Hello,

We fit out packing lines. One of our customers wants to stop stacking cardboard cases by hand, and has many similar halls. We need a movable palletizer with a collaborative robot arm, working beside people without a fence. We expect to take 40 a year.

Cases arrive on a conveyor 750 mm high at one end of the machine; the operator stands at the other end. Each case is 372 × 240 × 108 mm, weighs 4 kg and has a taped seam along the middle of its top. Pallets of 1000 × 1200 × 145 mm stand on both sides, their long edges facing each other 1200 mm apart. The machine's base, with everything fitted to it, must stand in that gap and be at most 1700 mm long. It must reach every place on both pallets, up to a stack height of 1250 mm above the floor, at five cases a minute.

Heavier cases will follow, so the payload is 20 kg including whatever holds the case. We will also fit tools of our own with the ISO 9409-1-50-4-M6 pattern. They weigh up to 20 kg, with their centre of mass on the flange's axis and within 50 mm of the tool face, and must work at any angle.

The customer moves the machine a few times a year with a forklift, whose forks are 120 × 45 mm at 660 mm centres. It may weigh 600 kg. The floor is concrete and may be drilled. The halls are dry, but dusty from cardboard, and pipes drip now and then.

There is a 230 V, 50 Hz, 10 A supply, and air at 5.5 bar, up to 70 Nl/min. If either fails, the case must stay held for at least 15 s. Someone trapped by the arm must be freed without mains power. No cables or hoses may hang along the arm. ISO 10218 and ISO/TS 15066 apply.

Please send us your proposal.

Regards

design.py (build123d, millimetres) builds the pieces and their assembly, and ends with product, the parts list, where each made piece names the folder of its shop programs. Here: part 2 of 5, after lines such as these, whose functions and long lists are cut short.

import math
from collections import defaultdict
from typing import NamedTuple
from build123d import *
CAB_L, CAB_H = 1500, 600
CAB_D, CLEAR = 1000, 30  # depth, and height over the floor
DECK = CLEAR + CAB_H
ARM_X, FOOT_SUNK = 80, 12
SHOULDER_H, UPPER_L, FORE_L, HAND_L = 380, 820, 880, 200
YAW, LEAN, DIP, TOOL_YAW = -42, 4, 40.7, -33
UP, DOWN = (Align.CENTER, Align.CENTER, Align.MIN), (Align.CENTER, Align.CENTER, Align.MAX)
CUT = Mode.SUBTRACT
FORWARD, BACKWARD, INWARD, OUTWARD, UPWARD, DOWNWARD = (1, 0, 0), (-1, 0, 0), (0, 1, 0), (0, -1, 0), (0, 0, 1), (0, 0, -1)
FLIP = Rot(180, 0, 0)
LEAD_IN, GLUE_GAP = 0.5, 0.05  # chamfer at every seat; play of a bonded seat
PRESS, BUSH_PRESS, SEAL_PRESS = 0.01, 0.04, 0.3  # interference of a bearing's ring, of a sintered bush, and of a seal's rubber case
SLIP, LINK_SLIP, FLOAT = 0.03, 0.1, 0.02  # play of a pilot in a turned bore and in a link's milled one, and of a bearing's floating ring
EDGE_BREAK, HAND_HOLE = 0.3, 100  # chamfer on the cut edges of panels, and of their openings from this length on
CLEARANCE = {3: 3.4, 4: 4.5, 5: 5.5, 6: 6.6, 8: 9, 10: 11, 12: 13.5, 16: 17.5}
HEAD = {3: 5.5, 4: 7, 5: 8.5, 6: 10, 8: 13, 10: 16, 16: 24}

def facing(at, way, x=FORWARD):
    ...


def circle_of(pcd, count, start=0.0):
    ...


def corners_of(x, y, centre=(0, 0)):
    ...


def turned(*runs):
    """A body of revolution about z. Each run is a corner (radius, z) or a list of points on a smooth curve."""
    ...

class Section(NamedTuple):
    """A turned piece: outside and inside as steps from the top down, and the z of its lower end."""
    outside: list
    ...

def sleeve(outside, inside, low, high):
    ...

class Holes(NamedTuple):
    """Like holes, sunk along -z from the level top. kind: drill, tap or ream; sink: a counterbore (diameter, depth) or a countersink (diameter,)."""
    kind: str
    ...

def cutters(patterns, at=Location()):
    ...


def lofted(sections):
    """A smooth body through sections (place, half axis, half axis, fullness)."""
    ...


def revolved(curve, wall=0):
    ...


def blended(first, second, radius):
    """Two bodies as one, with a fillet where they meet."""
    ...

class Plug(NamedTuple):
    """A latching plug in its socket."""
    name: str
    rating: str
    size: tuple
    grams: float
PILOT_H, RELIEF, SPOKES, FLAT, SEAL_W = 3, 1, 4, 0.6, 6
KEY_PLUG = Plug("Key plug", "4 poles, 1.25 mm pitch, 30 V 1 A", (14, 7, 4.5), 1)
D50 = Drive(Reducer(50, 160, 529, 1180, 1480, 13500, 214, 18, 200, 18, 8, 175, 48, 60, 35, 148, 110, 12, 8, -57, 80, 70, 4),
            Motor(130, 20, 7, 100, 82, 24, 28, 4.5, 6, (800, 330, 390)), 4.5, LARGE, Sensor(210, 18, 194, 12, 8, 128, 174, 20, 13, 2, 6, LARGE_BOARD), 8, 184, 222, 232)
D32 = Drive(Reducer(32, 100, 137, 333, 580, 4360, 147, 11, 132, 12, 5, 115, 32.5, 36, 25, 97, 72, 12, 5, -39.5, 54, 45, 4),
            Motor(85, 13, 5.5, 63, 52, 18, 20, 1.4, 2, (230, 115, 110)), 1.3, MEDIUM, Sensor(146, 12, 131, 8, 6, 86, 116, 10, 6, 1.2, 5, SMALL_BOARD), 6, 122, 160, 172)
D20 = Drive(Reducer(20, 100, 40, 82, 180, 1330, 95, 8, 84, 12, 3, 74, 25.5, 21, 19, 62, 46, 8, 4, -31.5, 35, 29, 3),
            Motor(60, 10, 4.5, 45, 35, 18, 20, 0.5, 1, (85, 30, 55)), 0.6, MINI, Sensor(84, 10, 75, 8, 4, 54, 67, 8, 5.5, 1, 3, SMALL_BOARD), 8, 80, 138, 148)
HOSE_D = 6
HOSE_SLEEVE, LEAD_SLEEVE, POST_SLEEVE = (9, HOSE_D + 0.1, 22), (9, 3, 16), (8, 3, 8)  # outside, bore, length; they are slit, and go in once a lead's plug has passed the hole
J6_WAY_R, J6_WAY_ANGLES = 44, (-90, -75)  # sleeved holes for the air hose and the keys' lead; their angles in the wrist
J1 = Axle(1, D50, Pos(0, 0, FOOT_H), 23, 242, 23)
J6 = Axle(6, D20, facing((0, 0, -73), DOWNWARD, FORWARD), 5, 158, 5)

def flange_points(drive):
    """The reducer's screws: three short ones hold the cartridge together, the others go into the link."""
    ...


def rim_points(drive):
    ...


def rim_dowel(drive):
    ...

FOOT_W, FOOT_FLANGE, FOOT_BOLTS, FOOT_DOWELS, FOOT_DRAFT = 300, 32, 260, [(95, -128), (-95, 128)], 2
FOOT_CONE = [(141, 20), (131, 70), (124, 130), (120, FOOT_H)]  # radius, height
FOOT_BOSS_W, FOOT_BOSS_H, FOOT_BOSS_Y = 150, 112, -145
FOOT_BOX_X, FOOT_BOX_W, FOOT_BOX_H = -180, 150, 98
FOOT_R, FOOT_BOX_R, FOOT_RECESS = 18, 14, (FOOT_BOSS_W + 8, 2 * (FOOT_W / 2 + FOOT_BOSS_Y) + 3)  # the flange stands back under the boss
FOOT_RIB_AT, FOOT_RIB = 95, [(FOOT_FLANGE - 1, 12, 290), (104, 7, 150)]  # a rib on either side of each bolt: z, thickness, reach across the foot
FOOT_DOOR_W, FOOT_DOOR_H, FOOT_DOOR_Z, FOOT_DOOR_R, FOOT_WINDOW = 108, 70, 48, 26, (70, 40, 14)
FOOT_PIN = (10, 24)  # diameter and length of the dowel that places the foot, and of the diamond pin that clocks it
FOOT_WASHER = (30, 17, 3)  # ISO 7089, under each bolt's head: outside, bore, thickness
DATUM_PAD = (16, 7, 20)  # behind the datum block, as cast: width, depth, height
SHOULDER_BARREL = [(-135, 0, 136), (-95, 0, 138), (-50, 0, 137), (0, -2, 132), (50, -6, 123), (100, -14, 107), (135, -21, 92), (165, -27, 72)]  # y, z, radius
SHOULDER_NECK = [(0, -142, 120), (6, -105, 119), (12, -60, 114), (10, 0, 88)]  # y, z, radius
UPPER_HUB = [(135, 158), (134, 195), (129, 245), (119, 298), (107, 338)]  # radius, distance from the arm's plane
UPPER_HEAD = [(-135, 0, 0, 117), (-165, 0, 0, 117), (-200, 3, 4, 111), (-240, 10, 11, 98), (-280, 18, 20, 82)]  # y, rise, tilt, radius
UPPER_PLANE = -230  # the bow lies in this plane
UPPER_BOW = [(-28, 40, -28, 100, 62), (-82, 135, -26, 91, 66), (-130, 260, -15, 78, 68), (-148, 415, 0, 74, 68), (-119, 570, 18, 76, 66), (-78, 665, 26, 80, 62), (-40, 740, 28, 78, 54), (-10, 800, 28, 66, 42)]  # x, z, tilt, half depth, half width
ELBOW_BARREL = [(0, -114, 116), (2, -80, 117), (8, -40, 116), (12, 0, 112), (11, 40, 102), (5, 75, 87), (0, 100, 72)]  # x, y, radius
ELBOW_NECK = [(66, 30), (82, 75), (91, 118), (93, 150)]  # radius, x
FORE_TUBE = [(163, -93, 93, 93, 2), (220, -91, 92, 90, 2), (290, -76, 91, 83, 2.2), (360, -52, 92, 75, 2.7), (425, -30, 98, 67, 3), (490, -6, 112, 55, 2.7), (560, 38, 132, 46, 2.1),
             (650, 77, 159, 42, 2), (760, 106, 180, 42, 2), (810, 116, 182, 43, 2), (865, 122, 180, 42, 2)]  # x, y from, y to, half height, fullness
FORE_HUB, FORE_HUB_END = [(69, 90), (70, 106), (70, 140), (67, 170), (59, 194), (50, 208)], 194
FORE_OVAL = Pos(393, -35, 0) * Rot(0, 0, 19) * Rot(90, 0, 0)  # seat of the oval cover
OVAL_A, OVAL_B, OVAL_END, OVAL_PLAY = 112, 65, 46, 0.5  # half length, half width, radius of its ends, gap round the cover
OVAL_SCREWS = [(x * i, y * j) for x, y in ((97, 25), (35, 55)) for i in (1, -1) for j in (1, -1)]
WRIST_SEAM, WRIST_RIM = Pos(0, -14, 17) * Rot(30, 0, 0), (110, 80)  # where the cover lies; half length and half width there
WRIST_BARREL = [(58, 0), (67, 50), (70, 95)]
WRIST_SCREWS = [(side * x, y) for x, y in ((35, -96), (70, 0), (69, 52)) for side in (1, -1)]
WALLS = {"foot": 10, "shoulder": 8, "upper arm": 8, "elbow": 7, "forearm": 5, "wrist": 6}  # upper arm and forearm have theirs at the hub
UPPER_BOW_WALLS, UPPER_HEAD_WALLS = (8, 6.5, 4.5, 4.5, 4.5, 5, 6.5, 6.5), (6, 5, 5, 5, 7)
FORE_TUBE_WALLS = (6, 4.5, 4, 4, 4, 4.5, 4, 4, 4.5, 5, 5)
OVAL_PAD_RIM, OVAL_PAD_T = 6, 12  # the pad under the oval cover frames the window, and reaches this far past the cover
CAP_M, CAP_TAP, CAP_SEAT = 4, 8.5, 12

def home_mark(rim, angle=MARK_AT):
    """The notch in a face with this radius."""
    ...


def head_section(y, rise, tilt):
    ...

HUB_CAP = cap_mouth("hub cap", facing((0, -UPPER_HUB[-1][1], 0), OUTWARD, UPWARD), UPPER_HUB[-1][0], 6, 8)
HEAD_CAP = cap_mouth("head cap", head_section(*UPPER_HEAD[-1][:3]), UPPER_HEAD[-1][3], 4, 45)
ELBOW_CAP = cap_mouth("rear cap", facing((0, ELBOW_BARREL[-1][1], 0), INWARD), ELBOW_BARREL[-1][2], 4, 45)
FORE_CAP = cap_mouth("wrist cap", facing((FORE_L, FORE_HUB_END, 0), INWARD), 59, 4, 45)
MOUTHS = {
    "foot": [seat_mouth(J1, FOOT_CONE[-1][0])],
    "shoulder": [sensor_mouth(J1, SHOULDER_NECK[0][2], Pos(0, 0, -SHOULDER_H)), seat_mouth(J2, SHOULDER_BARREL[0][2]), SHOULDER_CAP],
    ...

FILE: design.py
def foot_skin(wall=0):
    """Square flange, cone with its ribs, the boss of the battery cover, and the connector box. Its underside is open."""
    low, slope = -bool(wall), math.tan(math.radians(FOOT_DRAFT))
    with BuildPart() as foot:
        add(Rot(0, 0, 45) * revolved([(FOOT_CONE[0][0] + 4 * bool(wall), low if wall else FOOT_CONE[0][1])] + FOOT_CONE[1:], wall))
        with BuildSketch(Plane.XY.offset(low)):
            with Locations((FOOT_BOX_X / 2 + wall, 0)):
                RectangleRounded(-FOOT_BOX_X, FOOT_BOX_W - 2 * wall, FOOT_BOX_R - wall / 2)
        extrude(amount=FOOT_BOX_H - wall - low, taper=FOOT_DRAFT)
        fillet(foot.faces().filter_by(Plane.XY).sort_by_distance((FOOT_BOX_X, 0, FOOT_BOX_H))[0].edges().filter_by(lambda e: e.geom_type == GeomType.LINE).sort_by(Axis.X)[:1], 5)
        with BuildSketch(Plane.XZ.offset(60)) as boss:
            top = FOOT_BOSS_H - wall
            Polygon(*[(side * (FOOT_BOSS_W / 2 - wall - 2 * slope * z), z) for side, z in ((1, low), (1, top), (-1, top), (-1, low))], align=None)
            fillet(boss.vertices().group_by(Axis.Y)[-1], 38 - wall)
        extrude(amount=-FOOT_BOSS_Y - 60 - wall)
        if not wall:
            with BuildSketch():
                RectangleRounded(FOOT_W, FOOT_W, FOOT_R)
                with Locations((0, -FOOT_W / 2)):
                    Rectangle(*FOOT_RECESS, mode=CUT)
            extrude(amount=FOOT_FLANGE, taper=FOOT_DRAFT)
            level = foot.edges().filter_by_position(Axis.Z, FOOT_FLANGE - 0.1, FOOT_FLANGE + 0.1)
            fillet([e for e in level if e.length > 15 and max(map(abs, e @ 0.5)) < FOOT_W / 2 - 10], 5)
            rib = Solid.make_loft([(Pos(FOOT_RIB_AT, 0, z) * Face.make_rect(thick, reach)).outer_wire() for z, thick, reach in FOOT_RIB])
            with PolarLocations(0, 4):
                add(rib)
    return foot.part


def shoulder_skin(wall=0):
    barrel = lofted([(facing((0, y, z), INWARD, UPWARD), r - wall, r - wall) for y, z, r in SHOULDER_BARREL])
    neck = lofted([(Pos(0, y, z) * Rot(0, 0, -90), r - wall, r - wall) for y, z, r in SHOULDER_NECK])
    return barrel + neck if wall else blended(barrel, neck, 25)


def upper_arm_skin(wall=0):
    hub = facing((0, 0, 0), OUTWARD, DOWNWARD) * revolved(UPPER_HUB, wall)
    head_walls, bow_walls = [[t * bool(wall) for t in walls] for walls in (UPPER_HEAD_WALLS, UPPER_BOW_WALLS)]
    head = lofted([(head_section(*row) * Rot(0, 0, 90), r - t, r - t) for (*row, r), t in zip(UPPER_HEAD, head_walls)])
    bow = lofted([(Pos(x, UPPER_PLANE, z) * Rot(0, tilt, 0), a - t, b - t) for (x, z, tilt, a, b), t in zip(UPPER_BOW, bow_walls)])
    return blended(blended(hub, bow, 25 + wall), head, 20 + min(head_walls))


def elbow_skin(wall=0):
    barrel = lofted([(facing((x, y, 0), INWARD, (-1, 0, 0)), r - wall, r - wall) for x, y, r in ELBOW_BARREL])
    neck = facing((0, 0, 0), FORWARD, INWARD) * revolved(ELBOW_NECK, wall)
    return barrel + neck if wall else blended(barrel, neck, 15)


def oval_arcs(more=0):
    """The four-arc oval, anticlockwise: the end of each arc, and its radius."""
    centre = OVAL_A - OVAL_END
    side = (centre ** 2 + OVAL_B ** 2 - OVAL_END ** 2) / (2 * (OVAL_B - OVAL_END))
    reach = (OVAL_END + more) / (side - OVAL_END)
    x, y = centre * (1 + reach), (side - OVAL_B) * reach
    return [((x, y), OVAL_END + more), ((-x, y), side + more), ((-x, -y), OVAL_END + more), ((x, -y), side + more)]


def oval_plate(more, low, high):
    arcs = oval_arcs(more)
    with BuildPart() as plate:
        with BuildSketch(Plane.XY.offset(low)):
            with BuildLine():
                for (start, _), (end, r) in zip(arcs[-1:] + arcs, arcs):
                    RadiusArc(start, end, -r)
            make_face()
        extrude(amount=high - low)
    return plate.part


def forearm_bore():
    """The sections of the tube's inside. Each wall is measured square to its slanting flank."""
    rows = []
    for row, before, after, wall in zip(FORE_TUBE, FORE_TUBE[:1] + FORE_TUBE, FORE_TUBE[1:] + FORE_TUBE[-1:], FORE_TUBE_WALLS):
        x, y0, y1, h, n = row
        near, far, top = [wall * math.hypot(1, (after[k] - before[k]) / (after[0] - before[0])) for k in (1, 2, 3)]
        rows.append((x, y0 + near, y1 - far, h - top, n))
    return rows


def forearm_skin(wall=0, faced=True):
    """The tube swerves to the far side of the wrist. The oval cover's seat is a flat pad on it."""
    tube = lofted([(facing((x, (y0 + y1) / 2, 0), FORWARD, INWARD), (y1 - y0) / 2, h, n) for x, y0, y1, h, n in (forearm_bore() if wall else FORE_TUBE)])
    axis = facing((FORE_L, 0, 0), INWARD)
    hub = axis * revolved(FORE_HUB, wall)
    ends = [axis * sleeve(160, 0, 80, FORE_HUB[1][1]), axis * sleeve(160, 0, FORE_HUB_END, 220)]
    if wall:
        return tube + hub - ends - FORE_OVAL * oval_plate(OVAL_PAD_RIM, -OVAL_PAD_T, 30)
    skin = blended(tube, hub, 12) - ends
    return (skin - FORE_OVAL * oval_plate(OVAL_PLAY, 0, 30) if faced else skin) + FORE_OVAL * oval_plate(0, -32, 0)


def wrist_skin(wall=0):
    (a, b), foot = WRIST_RIM, J6.ring_d / 2
    bowl = lofted([(Pos(0, 0, J6.place.position.Z) * Rot(0, 0, 90), foot - wall, foot - wall), (Pos(0, -6, -30) * Rot(15, 0, 90), 91 - wall, 80 - wall, 2.3), (WRIST_SEAM * Rot(0, 0, 90), a - wall, b - wall, 3)])
    barrel = facing((0, 0, 0), INWARD, UPWARD) * revolved(WRIST_BARREL, wall)
    return (bowl + barrel).split(Plane(WRIST_SEAM * Pos(0, 0, -11 * bool(wall))), Keep.BOTTOM)


SKINS = {"foot": foot_skin, "shoulder": shoulder_skin, "upper arm": upper_arm_skin, "elbow": elbow_skin, "forearm": forearm_skin, "wrist": wrist_skin}


def room(link):
    """What the core leaves hollow: the inner skin less the flanges."""
    inside = SKINS[link](WALLS[link])
    for mouth in MOUTHS[link]:
        inside -= mouth.place * mouth.flange()
    for mouth in MOUTHS[link]:
        if mouth.clear:
            inside += mouth.place * sleeve(mouth.clear[0], 0, -mouth.clear[1], -mouth.steps[-1][1] - 0.5)
    return max(inside.solids(), key=lambda s: s.volume)


def machined(link):
    outside, inside = SKINS[link](), room(link)
    with BuildPart() as casting:
        add(outside)
        add(inside, mode=CUT)
        for mouth in MOUTHS[link]:
            add(mouth.place * mouth.cutter(), mode=CUT)
            add(cutters(mouth.holes, mouth.place), mode=CUT)
            if mouth.mark:
                add(mouth.place * home_mark(mouth.rim, mouth.mark), mode=CUT)
    return casting.part


def window(place, length, width, radius, depth):
    return place * Pos(0, 0, 1) * extrude(RectangleRounded(length, width, radius), -depth - 1)


FOOT_DOOR = facing((0, FOOT_BOSS_Y, FOOT_DOOR_Z), OUTWARD)
FOOT_DOOR_HOLES = [Holes("tap", CAP_M, corners_of(92, 38, (0, -7)), 0, 6.5)]
FOOT_CLAMP_HOLES = [Holes("drill", CLEARANCE[6], flange_points(D50)[0], -J1.sink, 26, True)]  # under the J1 cartridge; they hold it for machining
FOOT_TOP_HOLES = [Holes("drill", CLEARANCE[16], corners_of(FOOT_BOLTS, FOOT_BOLTS), FOOT_FLANGE, FOOT_FLANGE, True, (FOOT_WASHER[0] + 2, 2))]
SOCKET_PLATE, SOCKET_PLATE_X, SOCKET_SCREWS = (72, 150, 3), -142, corners_of(40, 139, (-3, 0))  # under the connector box
FOOT_UNDER_HOLES = [Holes("ream", FOOT_PIN[0], [(x, -y) for x, y in FOOT_DOWELS], 0, 14), Holes("tap", CAP_M, [(SOCKET_PLATE_X + x, y) for x, y in SOCKET_SCREWS], 0, 9)]
OVAL_HOLES = [Holes("tap", CAP_M, OVAL_SCREWS, 0, CAP_TAP)]
OVAL_WINDOW = (176, 76, 37, 13)  # length, width, corner radius, depth
WRIST_HOLES = [Holes("tap", CAP_M, WRIST_SCREWS, 0, 7.5)]
WRIST_WINDOW, WRIST_WINDOW_Y = (120, 172, 45, 12), -3


def datum_pad():
    """Cast on the flange's side. What stands out beyond the sole is milled off, square to it and in one set-up with the dowel holes."""
    width, depth, height = DATUM_PAD
    with BuildPart() as pad:
        with BuildSketch():
            with Locations((DATUM_AT[0], -FOOT_W / 2)):
                Rectangle(width, depth)
        extrude(amount=height, taper=FOOT_DRAFT)
    return pad.part


def make_foot():
    casting, door = machined("foot"), window(FOOT_DOOR, *FOOT_WINDOW, WALLS["foot"] + 1)
    pad = datum_pad().split(Plane.XZ.offset(FOOT_W / 2), Keep.BOTTOM)
    with BuildPart() as foot:
        add([casting, pad])
        add(door, mode=CUT)
        add(cutters(FOOT_TOP_HOLES) + cutters(FOOT_CLAMP_HOLES, J1.place) + cutters(FOOT_UNDER_HOLES, FLIP) + cutters(FOOT_DOOR_HOLES, FOOT_DOOR), mode=CUT)
    return foot.part


def access_holes(drive, at):
    """Plugged holes opposite the hub screws of a joint that has no cap there, for screws and a straight driver; at lies outside the wall"""
    g = drive.gear
    return [Holes("drill", HEAD[g.om] + 1, circle_of(g.opcd, g.on), 0, 45, True)], at


ACCESS = {"shoulder": access_holes(D50, Pos(0, 0, 140)), "elbow": access_holes(D32, facing((-115, 0, 0), BACKWARD, INWARD))}
PLUG_L, PLUG_SQUEEZE, PLUG_NOSE = 5, 0.1, 1  # a plug's length, the share of its diameter by which its hole squeezes it, and the chamfer that leads it in


def make_shoulder():
    casting = machined("shoulder")
    with BuildPart() as shoulder:
        add(casting)
        add(cutters(*ACCESS["shoulder"]), mode=CUT)
    return shoulder.part


# The upper arm's two joint rims are trued where its four clamping ears are cut off
UPPER_EARS = [(mouth, mouth.place * Rot(0, 0, turn)) for mouth, turns in zip(MOUTHS["upper arm"], ((45, 225), (45, -45))) for turn in turns]
EAR_CUT, RIM_CUT = (40, 8, 9), 0.3  # length, width and depth of the cut that frees an ear; how far it goes into the rim


def ear_cut(mouth):
    """The radius of its middle, and the angle to either end."""
    r = mouth.rim - RIM_CUT + EAR_CUT[1] / 2
    return r, math.degrees(EAR_CUT[0] / 2 / r)


def make_upper_arm():
    casting = machined("upper arm")
    with BuildPart() as arm:
        add(casting)
        for mouth, at in UPPER_EARS:
            r, half = ear_cut(mouth)
            with BuildSketch(Plane(at).offset(1)):
                SlotArc(Edge.make_circle(r, start_angle=0, end_angle=2 * half), EAR_CUT[1], rotation=-half)
            extrude(amount=-EAR_CUT[2] - 1, mode=CUT)
    return arm.part


def make_elbow():
    casting = machined("elbow")
    with BuildPart() as elbow:
        add(casting)
        add(cutters(*ACCESS["elbow"]), mode=CUT)
    return elbow.part


def make_access_plug(d):
    r = d / 2
    return turned((0, 0), (r - LEAD_IN, 0), (r, -LEAD_IN), (r, PLUG_NOSE - PLUG_L), (r - PLUG_NOSE, -PLUG_L), (0, -PLUG_L))


def make_forearm():
    casting, opening = machined("forearm"), window(FORE_OVAL, *OVAL_WINDOW)
    with BuildPart() as forearm:
        add(casting)
        add([opening, *cutters(OVAL_HOLES, FORE_OVAL)], mode=CUT)
    return forearm.part


def make_wrist():
    casting, opening = machined("wrist"), window(WRIST_SEAM * Pos(0, WRIST_WINDOW_Y, 0), *WRIST_WINDOW)
    with BuildPart() as wrist:
        add(casting)
        add([opening, *cutters(WRIST_HOLES, WRIST_SEAM)], mode=CUT)
    return wrist.part


# ---- Covers: printed nylon, painted. Caps seal on an O-ring, flat covers on a frame of closed-cell foam in a groove
SHELL, HEAD_SEAT, HEAD_ROOM = 3, 3, 7.6  # wall; floor and diameter of a screw's counterbore
CORD, CORD_ROOM, GASKET_T, GASKET_GROOVE, GASKET_W, GASKET_PLAY = 3, 2.4, 3, 2, 4, 0.7
# Each cap: its mouth, the height of its crown, and its edge as (distance from the rim, height). The hub cap has a raised panel, the head cap a bevel
ROUND_EDGE = [[(0, 0), (1.5, 3.5), (6, 6.6), (16, 8.6)]]
CAPS = {"Hub cap": (HUB_CAP, 13, [[(0, 0), (0.7, 3.5), (3, 6)], (15, 6.5), (19, 11.5)]), "Head cap": (HEAD_CAP, 12.5, [(0, 0), (0.5, 3.5), (14, 12)]),
        "Rear cap": (ELBOW_CAP, 13, ROUND_EDGE), "Wrist cap": (FORE_CAP, 12, ROUND_EDGE)}
OVAL_T, OVAL_RIM, OVAL_RAISED, FOOT_DOOR_T = 5.5, 12, 2.5, 6
BATTERY, BATTERY_SCREWS = (44, 28, 16), [(-27, 0), (27, 0)]
WRIST_DOME = [(0, -110, 110, 80), (25, -100, 111, 81), (50, -80, 106, 78), (70, -54, 90, 71), (84, -24, 62, 57), (90, 0, 38, 32)]  # height, y from, y to, half width
WRIST_FLANGE, WRIST_POCKETS = 6, [(0, -111, 88, 40), (84, 27, 40, 68), (-84, 27, 40, 68)]  # x, y, length, width
LAMP, LAMP_D, LAMP_STEM = Pos(0, 0, 118), 22, 14
COLLAR_TOP, COLLAR_CONE, COLLAR_WAIST, COLLAR_END, COLLAR_R = 121, 112, 74, 24, 57  # heights over the tool flange's face
COLLAR_SCREWS = [Rot(0, 0, turn) * facing((COLLAR_R - 4, 0, 28.5), FORWARD, UPWARD) for turn in (0, 116, 232)]
KEY_D, KEY_STEM, KEYS = 26, 8, [Rot(0, 0, turn) * facing((COLLAR_R - 2, 0, 60), FORWARD, UPWARD) for turn in (-104, -64, -24)]
KEY_PLUG_AT = Rot(0, 0, 16) * facing((COLLAR_R - 4.5, 0, 62), BACKWARD, INWARD)  # the collar is unplugged here
# Inside the collar the hose lies in a loose coil, which closes to a radius of 40 and opens to 58 as J6 turns
COIL_R, COIL_TOP, COIL_PITCH, COIL_TURNS = 47, 108, 8.2, 3
HOSE_EXIT = Rot(0, 0, J6_WAY_ANGLES[0] + YAW - TOOL_YAW) * facing((COIL_R, 0, COIL_TOP - COIL_TURNS * COIL_PITCH), (0, -1, -0.1))  # it leaves the coil along this z


def sunk_screws(points, top):
    return [Holes("drill", CLEARANCE[CAP_M], points, top, top, True, (HEAD_ROOM, top - HEAD_SEAT))]


def cap_groove(mouth):
    return mouth.steps[0][0] - 2 * CORD_ROOM


def make_cap(mouth, crown, edge):
    rim, spigot, root = mouth.rim, mouth.steps[0][0] / 2 - 0.3, cap_groove(mouth) / 2
    outside = [[(rim - x, z) for x, z in run] if isinstance(run, list) else (rim - run[0], run[1]) for run in edge]
    last = outside.pop()
    outside.append(last + [(0.5 * rim, crown - 1.1), (0, crown)] if isinstance(last, list) else [last, (0.4 * rim, crown - (crown - last[1]) / 4), (0, crown)])
    inside = [(0, crown - SHELL), (0.5 * rim, crown - SHELL - 1.1), (root - 2.5, 5.5)]
    with BuildPart() as cap:
        add(turned(*outside, inside, (root - 2.5, -8), (spigot - 0.8, -8), (spigot, -7), (spigot, -6), (root, -6), (root, -2), (spigot, -2), (spigot, 0)))
        add(cutters(sunk_screws(mouth.holes[0].points, crown)), mode=CUT)
    return cap.part


def gasket_outline(window, play=0):
    length, width, radius = window[:3]
    with BuildSketch() as frame:
        for more, mode in ((2 + GASKET_W + play, Mode.ADD), (2 - play, CUT)):
            RectangleRounded(length + 2 * more, width + 2 * more, radius + more, mode=mode)
    return frame.sketch


def make_gasket(window):
    with BuildPart() as gasket:
        extrude(gasket_outline(window), GASKET_T)
    return gasket.part


def make_oval_cover():
    with BuildPart() as cover:
        add(oval_plate(0, 0, OVAL_T))
        fillet(cover.edges().group_by(Axis.Z)[-1], 1.5)
        add(oval_plate(-OVAL_RIM, OVAL_T, OVAL_T + OVAL_RAISED))
        chamfer(cover.edges().group_by(Axis.Z)[-1], OVAL_RAISED - 0.5)
        extrude(gasket_outline(OVAL_WINDOW, GASKET_PLAY), GASKET_GROOVE, mode=CUT)
        with BuildSketch():
            for more, mode in ((-1, Mode.ADD), (-1 - SHELL, CUT)):
                RectangleRounded(OVAL_WINDOW[0] + 2 * more, OVAL_WINDOW[1] + 2 * more, OVAL_WINDOW[2] + more, mode=mode)
            Rectangle(SHELL, OVAL_WINDOW[1] - 4)
        extrude(amount=-10)  # stiffens it, and finds the window
        add(cutters(sunk_screws(OVAL_SCREWS, OVAL_T)), mode=CUT)
    return cover.part


def make_foot_cover():
    """The encoders' battery is screwed to its back."""
    with BuildPart() as cover:
        with BuildSketch() as arch:
            Rectangle(FOOT_DOOR_W, FOOT_DOOR_H)
            fillet(arch.vertices().group_by(Axis.Y)[-1], FOOT_DOOR_R)
            fillet(arch.vertices().group_by(Axis.Y)[0], 6)
        extrude(amount=FOOT_DOOR_T)
        fillet(cover.edges().group_by(Axis.Z)[-1], 1.5)
        extrude(gasket_outline(FOOT_WINDOW, GASKET_PLAY), GASKET_GROOVE, mode=CUT)
        add(cutters(sunk_screws(FOOT_DOOR_HOLES[0].points, FOOT_DOOR_T)), mode=CUT)
        with Locations(*BATTERY_SCREWS):
            Cylinder(3.5, 6, align=DOWN)
            with Locations((0, 0, -6)):
                Cylinder(1.15, 9, align=UP, mode=CUT)
    return cover.part


def wrist_cover_skin(wall=0):
    rows = [(h - wall * h / WRIST_DOME[-1][0], y0 + wall, y1 - wall, w - wall) for h, y0, y1, w in WRIST_DOME]
    dome = lofted([(Pos(0, (y0 + y1) / 2, h) * Rot(0, 0, 90), (y1 - y0) / 2, w, 3) for h, y0, y1, w in rows])
    pockets = [Pos(x, y, WRIST_FLANGE - wall) * extrude(RectangleRounded(length + 2 * wall, width + 2 * wall, 8 + wall), 100) for x, y, length, width in WRIST_POCKETS]
    return dome - pockets


def make_wrist_cover():
    outside, inside, lamp = wrist_cover_skin(), wrist_cover_skin(SHELL).split(Plane.XY.offset(WRIST_FLANGE)), WRIST_SEAM.inverse() * LAMP
    opening = window(Pos(0, WRIST_WINDOW_Y, WRIST_FLANGE), *WRIST_WINDOW)
    with BuildPart() as cover:
        add(outside)
        add([inside, opening], mode=CUT)
        add(lamp * sleeve(LAMP_D + 6, 0, -9, 0))
        add([lamp * sleeve(LAMP_D + 0.6, 0, 0, 10), lamp * sleeve(LAMP_STEM + 0.2, 0, -12, 1)], mode=CUT)
        extrude(Pos(0, WRIST_WINDOW_Y) * gasket_outline(WRIST_WINDOW, GASKET_PLAY), GASKET_GROOVE, mode=CUT)
        add(cutters([Holes("drill", CLEARANCE[CAP_M], WRIST_SCREWS, WRIST_FLANGE, WRIST_FLANGE, True)]), mode=CUT)
    return cover.part


def make_collar():
    """Turns with the tool flange, and carries the teaching keys and the J6 seal."""
    top, seal, bore, lip = J6.ring_d / 2 - 1, D20.seal / 2 + SEAL_PRESS, COLLAR_R - SHELL, FLANGE_D / 2 + 0.2
    with BuildPart() as collar:
        add(turned((seal, COLLAR_TOP), (top, COLLAR_TOP), (top, COLLAR_CONE), [(top - 1, COLLAR_CONE - 3), (65, 91), (COLLAR_R - 1, COLLAR_WAIST + 2)], (COLLAR_R, COLLAR_WAIST),
                   (COLLAR_R, COLLAR_END + 2), (COLLAR_R - 2, COLLAR_END), (lip, COLLAR_END), (lip, COLLAR_END + 8), (lip + 1, COLLAR_END + 9), (bore, COLLAR_END + 9),
                   (bore, COLLAR_WAIST - 2), [(bore - 1.5, COLLAR_WAIST + 3), (61.5, 92), (seal - 2, COLLAR_CONE)], (seal - 2, COLLAR_TOP - SEAL_W - 1), (seal, COLLAR_TOP - SEAL_W - 1)))
        add([key * sleeve(KEY_D + 3, 0, -4, -0.5) for key in KEYS] + [KEY_PLUG_AT * sleeve(KEY_PLUG.size[0] + 2, 0, -SHELL, 0)])
        add(Pos(0, 0, COLLAR_TOP) * home_mark(top), mode=CUT)
        add([key * tool for key in KEYS for tool in (sleeve(KEY_D + 0.4, 0, 0, 6), sleeve(KEY_STEM + 0.2, 0, -6, 1))], mode=CUT)
        add([at * tool for at in COLLAR_SCREWS for tool in (sleeve(6.2, 0, 0, 6), sleeve(CLEARANCE[3], 0, -8, 1))], mode=CUT)
        add(HOSE_EXIT * sleeve(HOSE_SLEEVE[0] + 0.3, 0, 0, 60), mode=CUT)
    return collar.part


# ---- Tool flange, ISO 9409-1-50-4-M6; z as in the J6 cartridge
FLANGE_D, FLANGE_PCD, FLANGE_M, FLANGE_PILOT, FLANGE_DOWEL, FLANGE_T = 94, 50, 6, 31.5, 6, 16
FLANGE_ROOM, FLANGE_RECESS, FLANGE_BORE = 6.5, 6, 12  # over the sensor's board, for the tool's pilot, and for the tool connector
FLANGE_FACE = D20.top + FLANGE_T
FLANGE_POINTS, FLANGE_PIN = circle_of(FLANGE_PCD, 4, 45), circle_of(FLANGE_PCD, 1)
# A peg on each half of the tool connector clocks its contacts to the dowel, in a hole of the flange or of the gripper's post
CONTACT_FLANGE, CONTACT_PCD, PEG_D, PEG_L, PEG_AT = 22, 8, 2, 2.5, circle_of(17, 1)
CONTACT_PROUD = 0.3  # of each half's body: only pins and pads meet, and the post seats on the flange's face
FLANGE_PEG_HOLES = [Holes("drill", PEG_D + 0.1, PEG_AT, FLANGE_FACE - FLANGE_RECESS, FLANGE_T - FLANGE_RECESS - FLANGE_ROOM, True)]
FLANGE_SECTION = Section([(FLANGE_D, FLANGE_FACE)], [(FLANGE_PILOT, FLANGE_FACE), (FLANGE_BORE, FLANGE_FACE - FLANGE_RECESS), (D20.sensor.rim, D20.top + FLANGE_ROOM), (D20.sensor.od, D20.top)], FLANGE_FACE - COLLAR_END - 9)
FLANGE_HOLES = [Holes("drill", CLEARANCE[D20.sensor.m], rim_points(D20), FLANGE_FACE, FLANGE_T, True, (8, 5)), Holes("tap", FLANGE_M, FLANGE_POINTS, FLANGE_FACE, FLANGE_T - FLANGE_ROOM, True),
                Holes("ream", FLANGE_DOWEL, FLANGE_PIN, FLANGE_FACE, 7), Holes("ream", D20.sensor.dowel, rim_dowel(D20), FLANGE_FACE, FLANGE_T, True)]
FLANGE_RIM_HOLES = [([Holes("tap", 3, [(0, 0)], FLANGE_D / 2 - COLLAR_R + 4, (FLANGE_D - D20.sensor.od) / 2, True)], Pos(0, 0, FLANGE_FACE) * FLIP * at) for at in COLLAR_SCREWS]


def make_tool_flange():
    with BuildPart() as flange:
        add(FLANGE_SECTION.solid())
        add(cutters(FLANGE_HOLES + FLANGE_PEG_HOLES) + [tool for holes, at in FLANGE_RIM_HOLES for tool in cutters(holes, at)], mode=CUT)
    return flange.part


# ---- Gripper; z = 0 is the tool flange's face
POST_PILOT, POST_DISC, POST_D, POST_BORE, POST_PCD, POST_M, POST_SUNK = 4, 8, 32, 10, 22, 5, 1.5
PAD, PAD_X, PAD_T, PLATE_T, GRIPPER_FLOOR = (310, 160, 50), -46, 20, 3, -95
CHAMBER, CHAMBER_T, POCKET, POCKET_DEPTH = (216, 110, 35), 14, (194, 70, 15), 7
CHAMBER_TOP = GRIPPER_FLOOR + CHAMBER_T
# 16 oblong cells hold 930 N at 0.6 bar of vacuum, and none lies on a case's middle seam. Each draws through a ball valve, which the rush of air shuts
# if the cell is open: twelve cells hold 700 N
CELL_W, CELL_L, CELL_PITCH, CELL_ROWS, VALVE_ROWS, SCREW_ROWS = 18, 58, 25, 39, 24, 49
CELLS = [(CELL_PITCH * (i - 3.5), CELL_ROWS * j) for i in range(8) for j in (-1, 1)]
CELL_VALVES, VALVE_BORE, VALVE_H = [(x, math.copysign(VALVE_ROWS, y)) for x, y in CELLS], 2, 7
PLATE_SCREWS = corners_of(5 * CELL_PITCH, 2 * SCREW_ROWS)  # each lies open in a cell, on a bonded seal: plate, valves and pad come off as one
HOOD_SCREWS, HOOD_SCREW_SEAT = corners_of(68, 2 * SCREW_ROWS), CHAMBER_T - 4
HOOD = [(-197, 30, 6), (-188, 48, 22), (-165, 64, 48), (-130, 70, 62), (-85, 70, 62), (-45, 70, 46), (-5, 70, 36), (35, 68, 35), (65, 60, 25), (88, 38, 7)]  # x, half width, height
EJECTOR, EJECTOR_X, EJECTOR_SCREWS, EJECTOR_INLET = (84, 30, 24), -88, [(-30, 9), (22, -9)], (34, 0)
SUCTION_D, PORT_RING, PORT_RING_SEAT, SCREW_SEAL_T = 8, (10, 2), (14, 1.6), 1  # the ejector's port, its O-ring and counterbore
SWITCH_X, TEST_PORT_X, PORT_M = 33, 48, 5
SIEVE_D, SIEVE_H, SIEVE_SUNK = 36, 5, 2  # the dust filter under the ejector's port
GRIPPER_PLUG, GRIPPER_PLUGS = Plug("Gripper plug", "4 poles, 1.25 mm pitch, 30 V 1 A", (14, 7, 4.5), 1), [(17, -38), (-17, 38)]  # on the chamber, for switch and ejector
HOOD_SEAM = 0.2  # the hood is two shells, which close round the post once the leads are plugged
POST_SECTION = Section([(FLANGE_PILOT - SLIP, POST_PILOT), (FLANGE_D, 0), (POST_D - SLIP, -POST_DISC)], [(POST_BORE, POST_PILOT)], CHAMBER_TOP - POST_SUNK)
POST_HOLES = [Holes("drill", CLEARANCE[FLANGE_M], FLANGE_POINTS, 0, POST_DISC, True), Holes("ream", FLANGE_DOWEL, FLANGE_PIN, 0, POST_DISC, True),
              Holes("drill", PEG_D + 0.1, PEG_AT, POST_PILOT, PEG_L + 1)]
POST_END_HOLES = [Holes("tap", POST_M, circle_of(POST_PCD, 4, 45), POST_SUNK - CHAMBER_TOP, 12)]
TOOL_CONTACTS, TOOL_PLUG_L = (FLANGE_RECESS + POST_PILOT) / 2, 10  # the tool connector's halves meet at this height as the post is screwed on
POST_LEADS = CHAMBER_TOP + 12  # here the leads leave it, one to either side
POST_WINDOWS = [([Holes("drill", POST_SLEEVE[0], [(0, 0)], 0, (POST_D - POST_BORE) / 2 + 2, True)], facing((0, way * POST_D / 2, POST_LEADS), (0, way, 0), UPWARD)) for way in (1, -1)]
POST_AT, PORT_AT = (-PAD_X, 0), (EJECTOR_X - PAD_X, 0)

CHAMBER_TOP_HOLES = [Holes("drill", CLEARANCE[POST_M], [(x - PAD_X, y) for x, y in circle_of(POST_PCD, 4, 45)], CHAMBER_T, CHAMBER_T - POCKET_DEPTH, True),
                     Holes("drill", CLEARANCE[4], [(EJECTOR_X - PAD_X + x, y) for x, y in EJECTOR_SCREWS], CHAMBER_T, CHAMBER_T - POCKET_DEPTH, True),
                     Holes("drill", SUCTION_D, [PORT_AT], CHAMBER_T, CHAMBER_T - POCKET_DEPTH, True, PORT_RING_SEAT),
                     Holes("tap", PORT_M, [(x - PAD_X, 0) for x in (SWITCH_X, TEST_PORT_X)], CHAMBER_T, CHAMBER_T - POCKET_DEPTH, True)]
CHAMBER_UNDER_HOLES = [Holes("tap", 4, PLATE_SCREWS, 0, 9.5), Holes("drill", 3.2, HOOD_SCREWS, 0, CHAMBER_T, True, (6, HOOD_SCREW_SEAT))]
PLATE_HOLES = [Holes("drill", CLEARANCE[4], PLATE_SCREWS, PLATE_T, PLATE_T, True), Holes("tap", PORT_M, CELL_VALVES, PLATE_T, PLATE_T, True)]
CASE = (372, 240, 108)


def make_post():
    with BuildPart() as post:
        add(POST_SECTION.solid())
        add(cutters(POST_HOLES) + cutters(POST_END_HOLES, FLIP) + [tool for holes, at in POST_WINDOWS for tool in cutters(holes, at)], mode=CUT)
    return post.part


def make_chamber():
    with BuildPart() as chamber:
        with BuildSketch():
            RectangleRounded(*CHAMBER)
        extrude(amount=CHAMBER_T)
        with BuildSketch():
            RectangleRounded(*POCKET)
        extrude(amount=POCKET_DEPTH, mode=CUT)
        extrude(gasket_outline(POCKET, GASKET_PLAY), GASKET_GROOVE, mode=CUT)
        add(Pos(*POST_AT, CHAMBER_T) * turned((0, 0), (POST_D / 2 + LEAD_IN, 0), (POST_D / 2, -LEAD_IN), (POST_D / 2, -POST_SUNK), (0, -POST_SUNK)), mode=CUT)
        add(Pos(*PORT_AT, POCKET_DEPTH) * turned((0, 0), (SIEVE_D / 2 + LEAD_IN, 0), (SIEVE_D / 2, LEAD_IN), (SIEVE_D / 2, SIEVE_SUNK), (0, SIEVE_SUNK)), mode=CUT)
        add(cutters(CHAMBER_TOP_HOLES) + cutters(CHAMBER_UNDER_HOLES, FLIP), mode=CUT)
    return chamber.part


def pad_outline(cells=()):
    with BuildSketch() as pad:
        RectangleRounded(*PAD)
        for at in cells:
            with Locations(at):
                SlotOverall(CELL_L, CELL_W, rotation=90, mode=CUT)
    return pad.sketch


def open_wires(face):
    """The outline, and the openings that a hand reaches into. Fittings and filters cover the smaller ones."""
    return [face.outer_wire()] + [wire for wire in face.inner_wires() if max(wire.bounding_box().size) > HAND_HOLE]


def flat_piece(outline, thickness, holes=(), broken=False):
    with BuildPart() as plate:
        extrude(outline, thickness)
        if broken:
            chamfer([edge for face in plate.faces().filter_by(Plane.XY) for wire in open_wires(face) for edge in wire.edges()], EDGE_BREAK)
        if holes:
            add(cutters(holes), mode=CUT)
    return plate.part


def make_suction_plate():
    return flat_piece(pad_outline(), PLATE_T, PLATE_HOLES, broken=True)


def make_foam_pad():
    return flat_piece(pad_outline(CELLS), PAD_T)


def hood_skin(wall=0):
    rows = [(x + wall * (k == 0) - wall * (k == len(HOOD) - 1), w - wall, h - wall) for k, (x, w, h) in enumerate(HOOD)]
    return lofted([(facing((x, 0, 0), FORWARD, DOWNWARD), h, w, 3) for x, w, h in rows])


def make_hood(side):
    """One shell: 1 is the rear one, -1 the front one. z = 0 lies on the suction plate."""
    outside, inside = hood_skin().split(Plane.XY.offset(0.3)), hood_skin(2.5)
    posts = [Pos(PAD_X + x, y) * sleeve(8, 0, CHAMBER_T, 70) & hood_skin(1) for x, y in HOOD_SCREWS]
    with BuildPart() as hood:
        add(outside)
        add(inside, mode=CUT)
        add(posts)
        with Locations(*[(PAD_X + x, y, CHAMBER_T) for x, y in HOOD_SCREWS]):
            Cylinder(1.15, 10, align=UP, mode=CUT)
        for x, d in ((0, POST_D), (SWITCH_X, 16), (TEST_PORT_X, 9), (EJECTOR_X + EJECTOR_INLET[0], HOSE_D + 6)):
            with Locations((x, 0, CHAMBER_T)):
                Cylinder(d / 2 + 0.5, 70, align=UP, mode=CUT)
        with Locations((-120, 65, 22)):
            with GridLocations(9, 0, 5, 1):
                Box(3, 20, 16, mode=CUT)  # the ejector's exhaust
        split(bisect_by=Plane((0, side * HOOD_SEAM / 2, 0), z_dir=(0, side, 0)))
    return hood.part


# ---- Small bought units of the arm and the gripper
def make_battery():
    length, width, height = BATTERY
    with BuildPart() as pack:
        with BuildSketch():
            SlotCenterToCenter(2 * BATTERY_SCREWS[1][0], 9)
            with Locations(*BATTERY_SCREWS):
                Circle(1.6, mode=CUT)
        extrude(amount=2)
        Box(length, width, height, align=UP)
        fillet(pack.edges().filter_by(Axis.X).group_by(Axis.Z)[-1], 6)
    return pack.part


def make_lamp():
    r = LAMP_D / 2
    return turned((0, -16), (LAMP_STEM / 2, -16), (LAMP_STEM / 2, 0), (r, 0), [(r, 5), (0.7 * r, 9), (0, 11)])


def make_key():
    r = KEY_D / 2
    return turned((0, -7), (KEY_STEM / 2, -7), (KEY_STEM / 2, 0), (r, 0), (r, 2.5), (r - 1, 3.2), (r - 4, 3.2), (r - 4.5, 2), (r - 5, 3.4), (0, 3.8))


def make_ejector():
    """Nozzles in a block: air in on top, vacuum port beneath, exhaust through the silencer at its end."""
    length, width, height = EJECTOR
    with BuildPart() as ejector:
        Box(length, width, height, align=UP)
        fillet(ejector.edges().filter_by(Axis.X).group_by(Axis.Z)[-1], 4)
        with Locations((*EJECTOR_INLET, height)):
            Cylinder(6, 6, align=UP)
        with Locations((0, 0, height)):
            with GridLocations(13, 0, 2, 1):
                Box(10, 20, 12, align=UP)  # the vacuum valve and the blow-off valve
        silencer = facing((-length / 2, 0, height / 2), FORWARD, INWARD)
        add(silencer * sleeve(18, 0, -24, 0))
        add([silencer * sleeve(6, 0, -24, length / 2 + EJECTOR_INLET[0] + 3), Pos(*EJECTOR_INLET) * sleeve(4, 0, height / 2, height + 6), sleeve(SUCTION_D, 0, 0, height / 2)], mode=CUT)
        with Locations(*EJECTOR_SCREWS):
            Cylinder(2, 10, align=UP, mode=CUT)
    return ejector.part


def make_port_fitting(d, height):
    """The vacuum switch, or the plug of the test port. Each is sold with a sealing ring in its shoulder."""
    with BuildPart() as fitting:
        add(Section([(d - 4, height), (d, height - 8), (PORT_M, 0)], [(0, height)], -4).solid())
        with Locations((0, 0, height)):
            with GridLocations(d - 4, 0, 2, 1):
                Box(1.5, d, 12, mode=CUT)
    return fitting.part


def make_tool_contacts(bore, length):
    """Half of the tool connector. At z = 0 its eight spring pins, pushed in by half their stroke, meet the other half's pads."""
    with BuildPart() as half:
        add(turned((0, CONTACT_PROUD), (CONTACT_FLANGE / 2, CONTACT_PROUD), (CONTACT_FLANGE / 2, 1), ((bore - GLUE_GAP) / 2, 1), ((bore - GLUE_GAP) / 2, length), (0, length)))
        with Locations(*PEG_AT):
            Cylinder(PEG_D / 2, 1 + PEG_L, align=UP)
        with PolarLocations(CONTACT_PCD / 2, 8):
            Cylinder(1, CONTACT_PROUD, align=UP)
    return half.part


def make_cell_valve():
    """It is sold with a sealing coat on its thread."""
    with BuildPart() as valve:
        add([make_nut(PORT_M, 8, VALVE_H), sleeve(PORT_M, 0, -PLATE_T - 1, VALVE_H)])
        Cylinder(VALVE_BORE / 2, 3 * VALVE_H, mode=CUT)
    return valve.part


def make_vacuum_filter():
    """A cup whose rim is pushed into its seat; z = 0 is that rim."""
    with BuildPart() as cup:
        add([sleeve(SIEVE_D + SEAL_PRESS, SIEVE_D - 4, 0, SIEVE_H), sleeve(SIEVE_D - 2, 0, SIEVE_H - 1, SIEVE_H)])
        with Locations(*[(x, y, SIEVE_H) for pcd, count in ((0, 1), (12.5, 6), (25, 12)) for x, y in circle_of(pcd, count)]):
            Cylinder(2.6, 2, align=DOWN, mode=CUT)
    return cup.part


def make_ring(outside, bore, length):
    """A rubber sleeve, a bonded seal, or a plain washer."""
    return sleeve(outside, bore, 0, length)


def make_case():
    with BuildPart() as case:
        Box(*CASE, align=DOWN)
        fillet(case.edges(), 3)
    return case.part


# ---- Cabinet: a welded frame in a welded skin. Frame, rear, floor and electrics
SKIN, SHEET, BEND_R, FLOOR_T, DECK_T = 3, 2, 2, 10, 4
TOP_CUT, LOW_CUT, END_LIP = 48, 25, 36
FLOOR_L = CAB_L - 2 * LOW_CUT - 3  # it meets the end panels' edges, and is welded dust-tight all round
FLOOR_TOP, FRAME_TOP, INNER_D = CLEAR + FLOOR_T, DECK - DECK_T, CAB_D - 2 * SKIN
TUBE, FORK, BEAM, PEDESTAL = (60, 60, 4, 6), (160, 80, 4, 6), (60, 80, 4, 6), (200, 200, 10, 15)  # width, height, wall, corner radius
POST_X, RAIL_Y, FORK_X, FORK_L, BEAM_Y = 635, (INNER_D - TUBE[0]) / 2, 330, 940, (PEDESTAL[1] + BEAM[0]) / 2
ARM_PLATE, ARM_PLATE_T, ARM_NOTCH = 380, 24.8, (86, 160)
STRIP_W, STRIP_PLUGS = 130, [(-380, 35), (0, 43), (400, 35)]  # y, diameter of the plug's head
STRIP_X = TOP_CUT - CAB_L / 2 + STRIP_W / 2
ISOLATOR = Pos(STRIP_X, 200, DECK)  # on the control strip, where no pallet blocks it and its handle is over 600 mm up
DECK_EDGE, DECK_GAP = STRIP_X + STRIP_W / 2, 2
CROSS_X = (DECK_EDGE, -170, 330, POST_X)
RAIL_SCREWS = (STRIP_X + 12, STRIP_X + 45, -500, -280, -60, 60, 250, 440, 590)
SEAM_BAR = (40, RAIL_Y - TUBE[0] / 2 - FOOT_W / 2 - 4, FOOT_SUNK - DECK_T)  # under the decks' seam, from a long rail onto the arm plate
SEAM_TAPE, FOOT_SQUEEZE = 3, 1  # foam in the seams: its thickness, and how far the foot squeezes its frame
# The feet are hollow: on site an M10 floor anchor goes through each, as a hard stop of J1 or J2 would shift or rock the loose cabinet
FEET, FOOT_M, ANCHOR_M = corners_of(1200, 800), 20, 10
OPENING_W, OPENING_H, OPENING_Z, DOOR_GAP, DOOR_D = 1156, 444, 300, 4, 26
DOOR_W, DOOR_H = (OPENING_W - 3 * DOOR_GAP) / 2, OPENING_H - 2 * DOOR_GAP
PIVOT_IN, PIVOT_BACK, PIVOT_D, BUSH_D, BUSH_L, BUSH_FLANGE = 16, 14, 8, 12, 8, 2
PIVOT_X = OPENING_W / 2 - DOOR_GAP - PIVOT_IN
BAR, MULLION_W = (1200, 25, 12), 40
BAR_GAPS = {1: BUSH_FLANGE + 1, -1: BUSH_FLANGE}  # from a door to the bar above and below: it stands on its lower bush
# Each door shuts on foam all round: on the stop in the middle, on rails behind the bars, which end clear of its swing, and on a jamb beside its pivots
STOP_H, DOOR_RAIL, JAMB_X = DOOR_H - 16, (2 * (PIVOT_X - 18), 20), OPENING_W / 2 + 2
JAMB = (BAR[1], DOOR_H + sum(BAR_GAPS.values()))
BUFFER, RAIL_SEAL, JAMB_SEAL = (MULLION_W - 4, STOP_H, 3), (DOOR_RAIL[0], 10, 3), (6, DOOR_H, 8)  # the foam also takes up the play of the locks' cams
LOCK_X, LOCK_Z, LOCK_D, LOCK_FLAT, LOCK_L, LOCK_CAM = 50, 188, 16, 13.5, 31, 42
GRIP, GRIP_Z, GRIP_LIP = (38, 85), 114, 3
BUTTON_HOLE, BUTTONS = 22.3, {"Emergency stop": -200, "Reset button": -20}  # for 22 mm buttons; their y
DATUM, DATUM_AT = (22, 14, 22), (89, -FOOT_W / 2 - 7)
CONTROLLER, CONTROLLER_Y, CONTROLLER_SCREWS = (425, 250, 125), -290, corners_of(445, 190)
CONTROLLER_PLUGS = {"arm": (-150, 0, 56), "mains": (150, 0, 20), "signals": (60, 0, 16), "stop": (-70, -40, 14), "reset": (-40, -40, 14),
                    "pendant": (-195, 80, 26), "scanner": (-165, 80, 16), "field": (-135, 80, 26), "network": (-105, 80, 16), "brakes": (-80, 80, 20)}  # x, y, diameter
PANEL, PANEL_T, PANEL_Z, PANEL_SCREWS = (520, 300), 5, 400, corners_of(120, 260)
DIN_RAIL, DIN_AT, DIN_SCREWS = 240, (135, 0), [(-39, 0), (110, 0)]
DIN_UNITS = {"Circuit breaker": (70, 36, 85, 70), "Power supply": (10, 40, 90, 100), "Terminal block": (-80, 62, 55, 45), "Earth block": (-22, 14, 55, 45)}  # x, width, height, depth
REGULATOR_AT, VALVE_AT, AIR_SCREWS = (-210, 0), (-110, 0), [(0, -28), (0, 28)]
RECEIVER, RECEIVER_AT, RECEIVER_SCREWS = (200, 370), (55, 315), corners_of(200, 224)  # diameter and length
RECEIVER_BELLY, DRAIN_Z = 45, 20  # over the floor plate; the drain's elbow hangs under the belly's middle
RECEIVER_TOP, RECEIVER_PORTS = RECEIVER_BELLY + RECEIVER[0] + 30, {"inlet": -90, "switch": -50, "safety valve": 0, "outlet": 50}  # height of its ports, and their x
EARTHS = {"frame": (480, -130, 90), "right door": (530, -330, -90), "left door": (-530, -330, -90)}  # x, y and turn of each stud's terminal on the floor plate
BRAKE_BOX, BRAKE_MAGNET, BRAKE_MAGNETS = (130, 80, 45), (20, 3), [(x, y) for x in (-45, 45) for y in (-25, 25)]
# The brake release lies in a pocket behind a hatch in the left end, where no pallet blocks it. Magnets hold the hatch's lid
HATCH_Y, HATCH_Z, HATCH_WINDOW = -200, 380, (110, 170, 6, SHEET + 1)  # window: height, width, corner radius, depth
HATCH_LID, HATCH_MAGNETS = (130, 234), corners_of(90, 206)
RELEASE_POCKET = (HATCH_WINDOW[0] + 4 * SHEET, HATCH_WINDOW[1] + 4 * SHEET, 160)  # height, width, depth
BRAKE_BOX_AT = Pos(-690, HATCH_Y, HATCH_Z - RELEASE_POCKET[0] / 2 + SHEET + BRAKE_MAGNET[1]) * Rot(0, 0, -90)
RELEASE_GLAND = (SHEET + BRAKE_MAGNET[1] + BRAKE_BOX[2] / 2 - RELEASE_POCKET[0] / 2, 0)  # in the pocket's back, in line with the release's own gland
DOOR_EARTH, STUD_FLANGE = (PIVOT_X - 60, -140), 1.5  # x, and height from the door's middle, of its stud
REAR = facing((0, CAB_D / 2, 0), INWARD, (-1, 0, 0))  # the rear panel's outside
# The fan blows in through a filter, so that air leaves by every gap and no dust comes in; a second filter covers the outlet
FAN_AT, FILTER_AT, FAN_S, FAN_T, FILTER_T, FAN_SCREWS = (-450, 440), (450, 250), 120, 25, 12, corners_of(105, 105)
SEPARATOR_AT, SEPARATOR_SCREWS = (10, 220), [(-9, 28), (9, 28)]  # outside, where its bowl can drip
REAR_PORTS = {"mains": ((-480, 160), 20.2), "air": ((110, 160), 14.2), "drain": ((-RECEIVER_AT[0], FLOOR_TOP + DRAIN_Z), 14.2),
              "pendant": ((300, 300), 25.2), "scanner": ((250, 300), 16.2), "field": ((200, 300), 25.2), "network": ((150, 300), 16.2)}
REAR_SOCKETS = {"pendant": ("Pendant socket", "keyed socket M23, 17 poles, 30 V, for the teach pendant with its mode key, enabling switch, start and stop", 25, 10),
                "scanner": ("Scanner socket", "keyed socket M12, 8 poles, 30 V, for two channels of an area scanner or a guard", 16, 6),
                "field": ("Field socket", "keyed socket M23, 19 poles, 30 V, for conveyor, case and pallet sensors", 25, 10),
                "network": ("Network socket", "keyed socket M12, D-coded, for Ethernet", 16, 6)}  # name, what it is, its thread, its cable's diameter
# The base connector has the sizes of a Han 16 B: housing, hood, cut-out and screws. x as on the socket plate
HAN_X, HAN_HOUSING, HAN_HOOD, HAN_CUT, HAN_SCREWS, HAN_TOP = -6, (43.5, 113, 29), (43, 93.5, 70), (35, 82), corners_of(32, 103), 6
HAN_MODULE = 14.6
HAN_MODULES = [HAN_MODULE * (k - 1.5) for k in range(4)]  # y of the four modules that its frame takes: signals and brakes, J4 to J6, J1 and J3, J2
BASE_AIR = ((26, 30), 14.2)


def section_of(width, height, wall, radius, length):
    """A box section along z."""
    with BuildPart() as tube:
        with BuildSketch():
            RectangleRounded(width, height, radius)
            RectangleRounded(width - 2 * wall, height - 2 * wall, radius - wall, mode=CUT)
        extrude(amount=length / 2, both=True)
    return tube.part


class Member(NamedTuple):
    """A sawn length of box section, with holes in its +y wall at (x, -z)."""
    section: tuple
    length: float
    holes: list

    @property
    def wall(self):
        return facing((0, self.section[1] / 2, 0), INWARD)


def vent(section):
    return [Holes("drill", 6, [(0, 0)], 0, section[2], True)]


MEMBERS = {
    "Corner post": Member(TUBE, FRAME_TOP - TUBE[1] - FLOOR_TOP, vent(TUBE)),
    "Long rail": Member(TUBE, 2 * POST_X + TUBE[0], [Holes("tap", 4, [(0, -x) for x in RAIL_SCREWS], 0, TUBE[2], True)]),
    "Cross rail": Member(TUBE, 2 * RAIL_Y - TUBE[0], vent(TUBE)),
    "Fork channel": Member(FORK, FORK_L, []),
    "Floor beam": Member(BEAM, 2 * FORK_X - FORK[0], vent(BEAM)),
    "Pedestal": Member(PEDESTAL, DECK - FOOT_SUNK - ARM_PLATE_T - FLOOR_TOP,
                       [Holes("tap", 6, [(x, (DECK - FOOT_SUNK - ARM_PLATE_T + FLOOR_TOP) / 2 - PANEL_Z - y) for x, y in PANEL_SCREWS], 0, PEDESTAL[2], True)]),
}


def make_member(name):
    member = MEMBERS[name]
    with BuildPart() as piece:
        add(section_of(*member.section, member.length))
        if member.holes:
            add(cutters(member.holes, member.wall), mode=CUT)
    return piece.part


def rectangle_less(width, height, radius=2, rounds=(), notches=()):
    """An outline less round holes ((x, y), diameter) and rectangles ((x, y), width, height)."""
    with BuildSketch() as outline:
        RectangleRounded(width, height, radius)
        for at, d in rounds:
            with Locations(at):
                Circle(d / 2, mode=CUT)
        for at, *size in notches:
            with Locations(at):
                RectangleRounded(*size, 3, mode=CUT)
    return outline.sketch


def face_outline(rear):
    """The front or the rear panel, seen from outside."""
    x = CAB_L / 2
    side = [(x - LOW_CUT, CLEAR), (x, CLEAR + LOW_CUT), (x, DECK - TOP_CUT), (x - TOP_CUT, DECK)]
    with BuildSketch() as panel:
        Polygon(*side, *[(-x, z) for x, z in side[::-1]], align=None)
        fillet(panel.vertices(), BEND_R + SHEET)
        if not rear:
            with Locations((0, OPENING_Z)):
                RectangleRounded(OPENING_W, OPENING_H, 2, mode=CUT)
            return panel.sketch
        with Locations(*[(way * FORK_X, FLOOR_TOP + FORK[1] / 2) for way in (1, -1)]):
            RectangleRounded(FORK[0] - 2 * FORK[2], FORK[1] - 2 * FORK[2], 2, mode=CUT)
        with Locations(FAN_AT, FILTER_AT):
            with GridLocations(0, 11, 1, 9):
                SlotOverall(90, 6, mode=CUT)
        for at, d in REAR_PORTS.values():
            with Locations(at):
                Circle(d / 2, mode=CUT)
        with Locations(*shifted(FAN_SCREWS, FAN_AT), *shifted(FAN_SCREWS, FILTER_AT), *shifted(SEPARATOR_SCREWS, SEPARATOR_AT)):
            Circle(CLEARANCE[4] / 2, mode=CUT)
    return panel.sketch


def round_foot(more, recess=False):
    """The outline of the foot's sole and the datum block, grown by more."""
    with BuildSketch() as outline:
        RectangleRounded(FOOT_W + 2 * more, FOOT_W + 2 * more, FOOT_R + more)
        if recess:
            with Locations((0, -FOOT_W / 2)):
                Rectangle(FOOT_RECESS[0] - 2 * more, FOOT_W + 2 * FOOT_BOSS_Y - 2 * more, mode=CUT)
        with Locations((FOOT_BOX_X / 2, 0)):
            RectangleRounded(2 * more - FOOT_BOX_X, FOOT_BOX_W + 2 * more, FOOT_BOX_R + more)
        with Locations((DATUM_AT[0], DATUM_AT[1] + 5)):
            RectangleRounded(DATUM[0] + 2 * more, DATUM[1] + 10 + 2 * more, 1)
    return outline.sketch


def foot_seal_outline():
    """It fills the gap between the decks and the foot."""
    return round_foot(DECK_GAP) - round_foot(-FOOT_SQUEEZE, recess=True)


def deck_outline(left):
    """A deck plate reaches to the seam at x = 0, and is notched round the arm's foot."""
    x0, x1 = (DECK_EDGE + DECK_GAP, -DECK_GAP / 2) if left else (DECK_GAP / 2, CAB_L / 2 - TOP_CUT)
    return Pos((x0 + x1) / 2, 0) * rectangle_less(x1 - x0, INNER_D - DECK_GAP) - Pos(ARM_X, 0) * round_foot(DECK_GAP)


def deck_holes(x0, x1):
    return [Holes("drill", CLEARANCE[4], [(x, y) for x in RAIL_SCREWS if x0 < x < x1 for y in (-RAIL_Y, RAIL_Y)], DECK_T, DECK_T, True, (9,))]


class Flat(NamedTuple):
    """A laser-cut piece: what gives its outline, its thickness, the holes that are drilled afterwards, and whether its edges are broken."""
    outline: object
    thickness: float
    holes: list = []
    broken: bool = False


def shifted(points, by):
    return [(x + by[0], y + by[1]) for x, y in points]
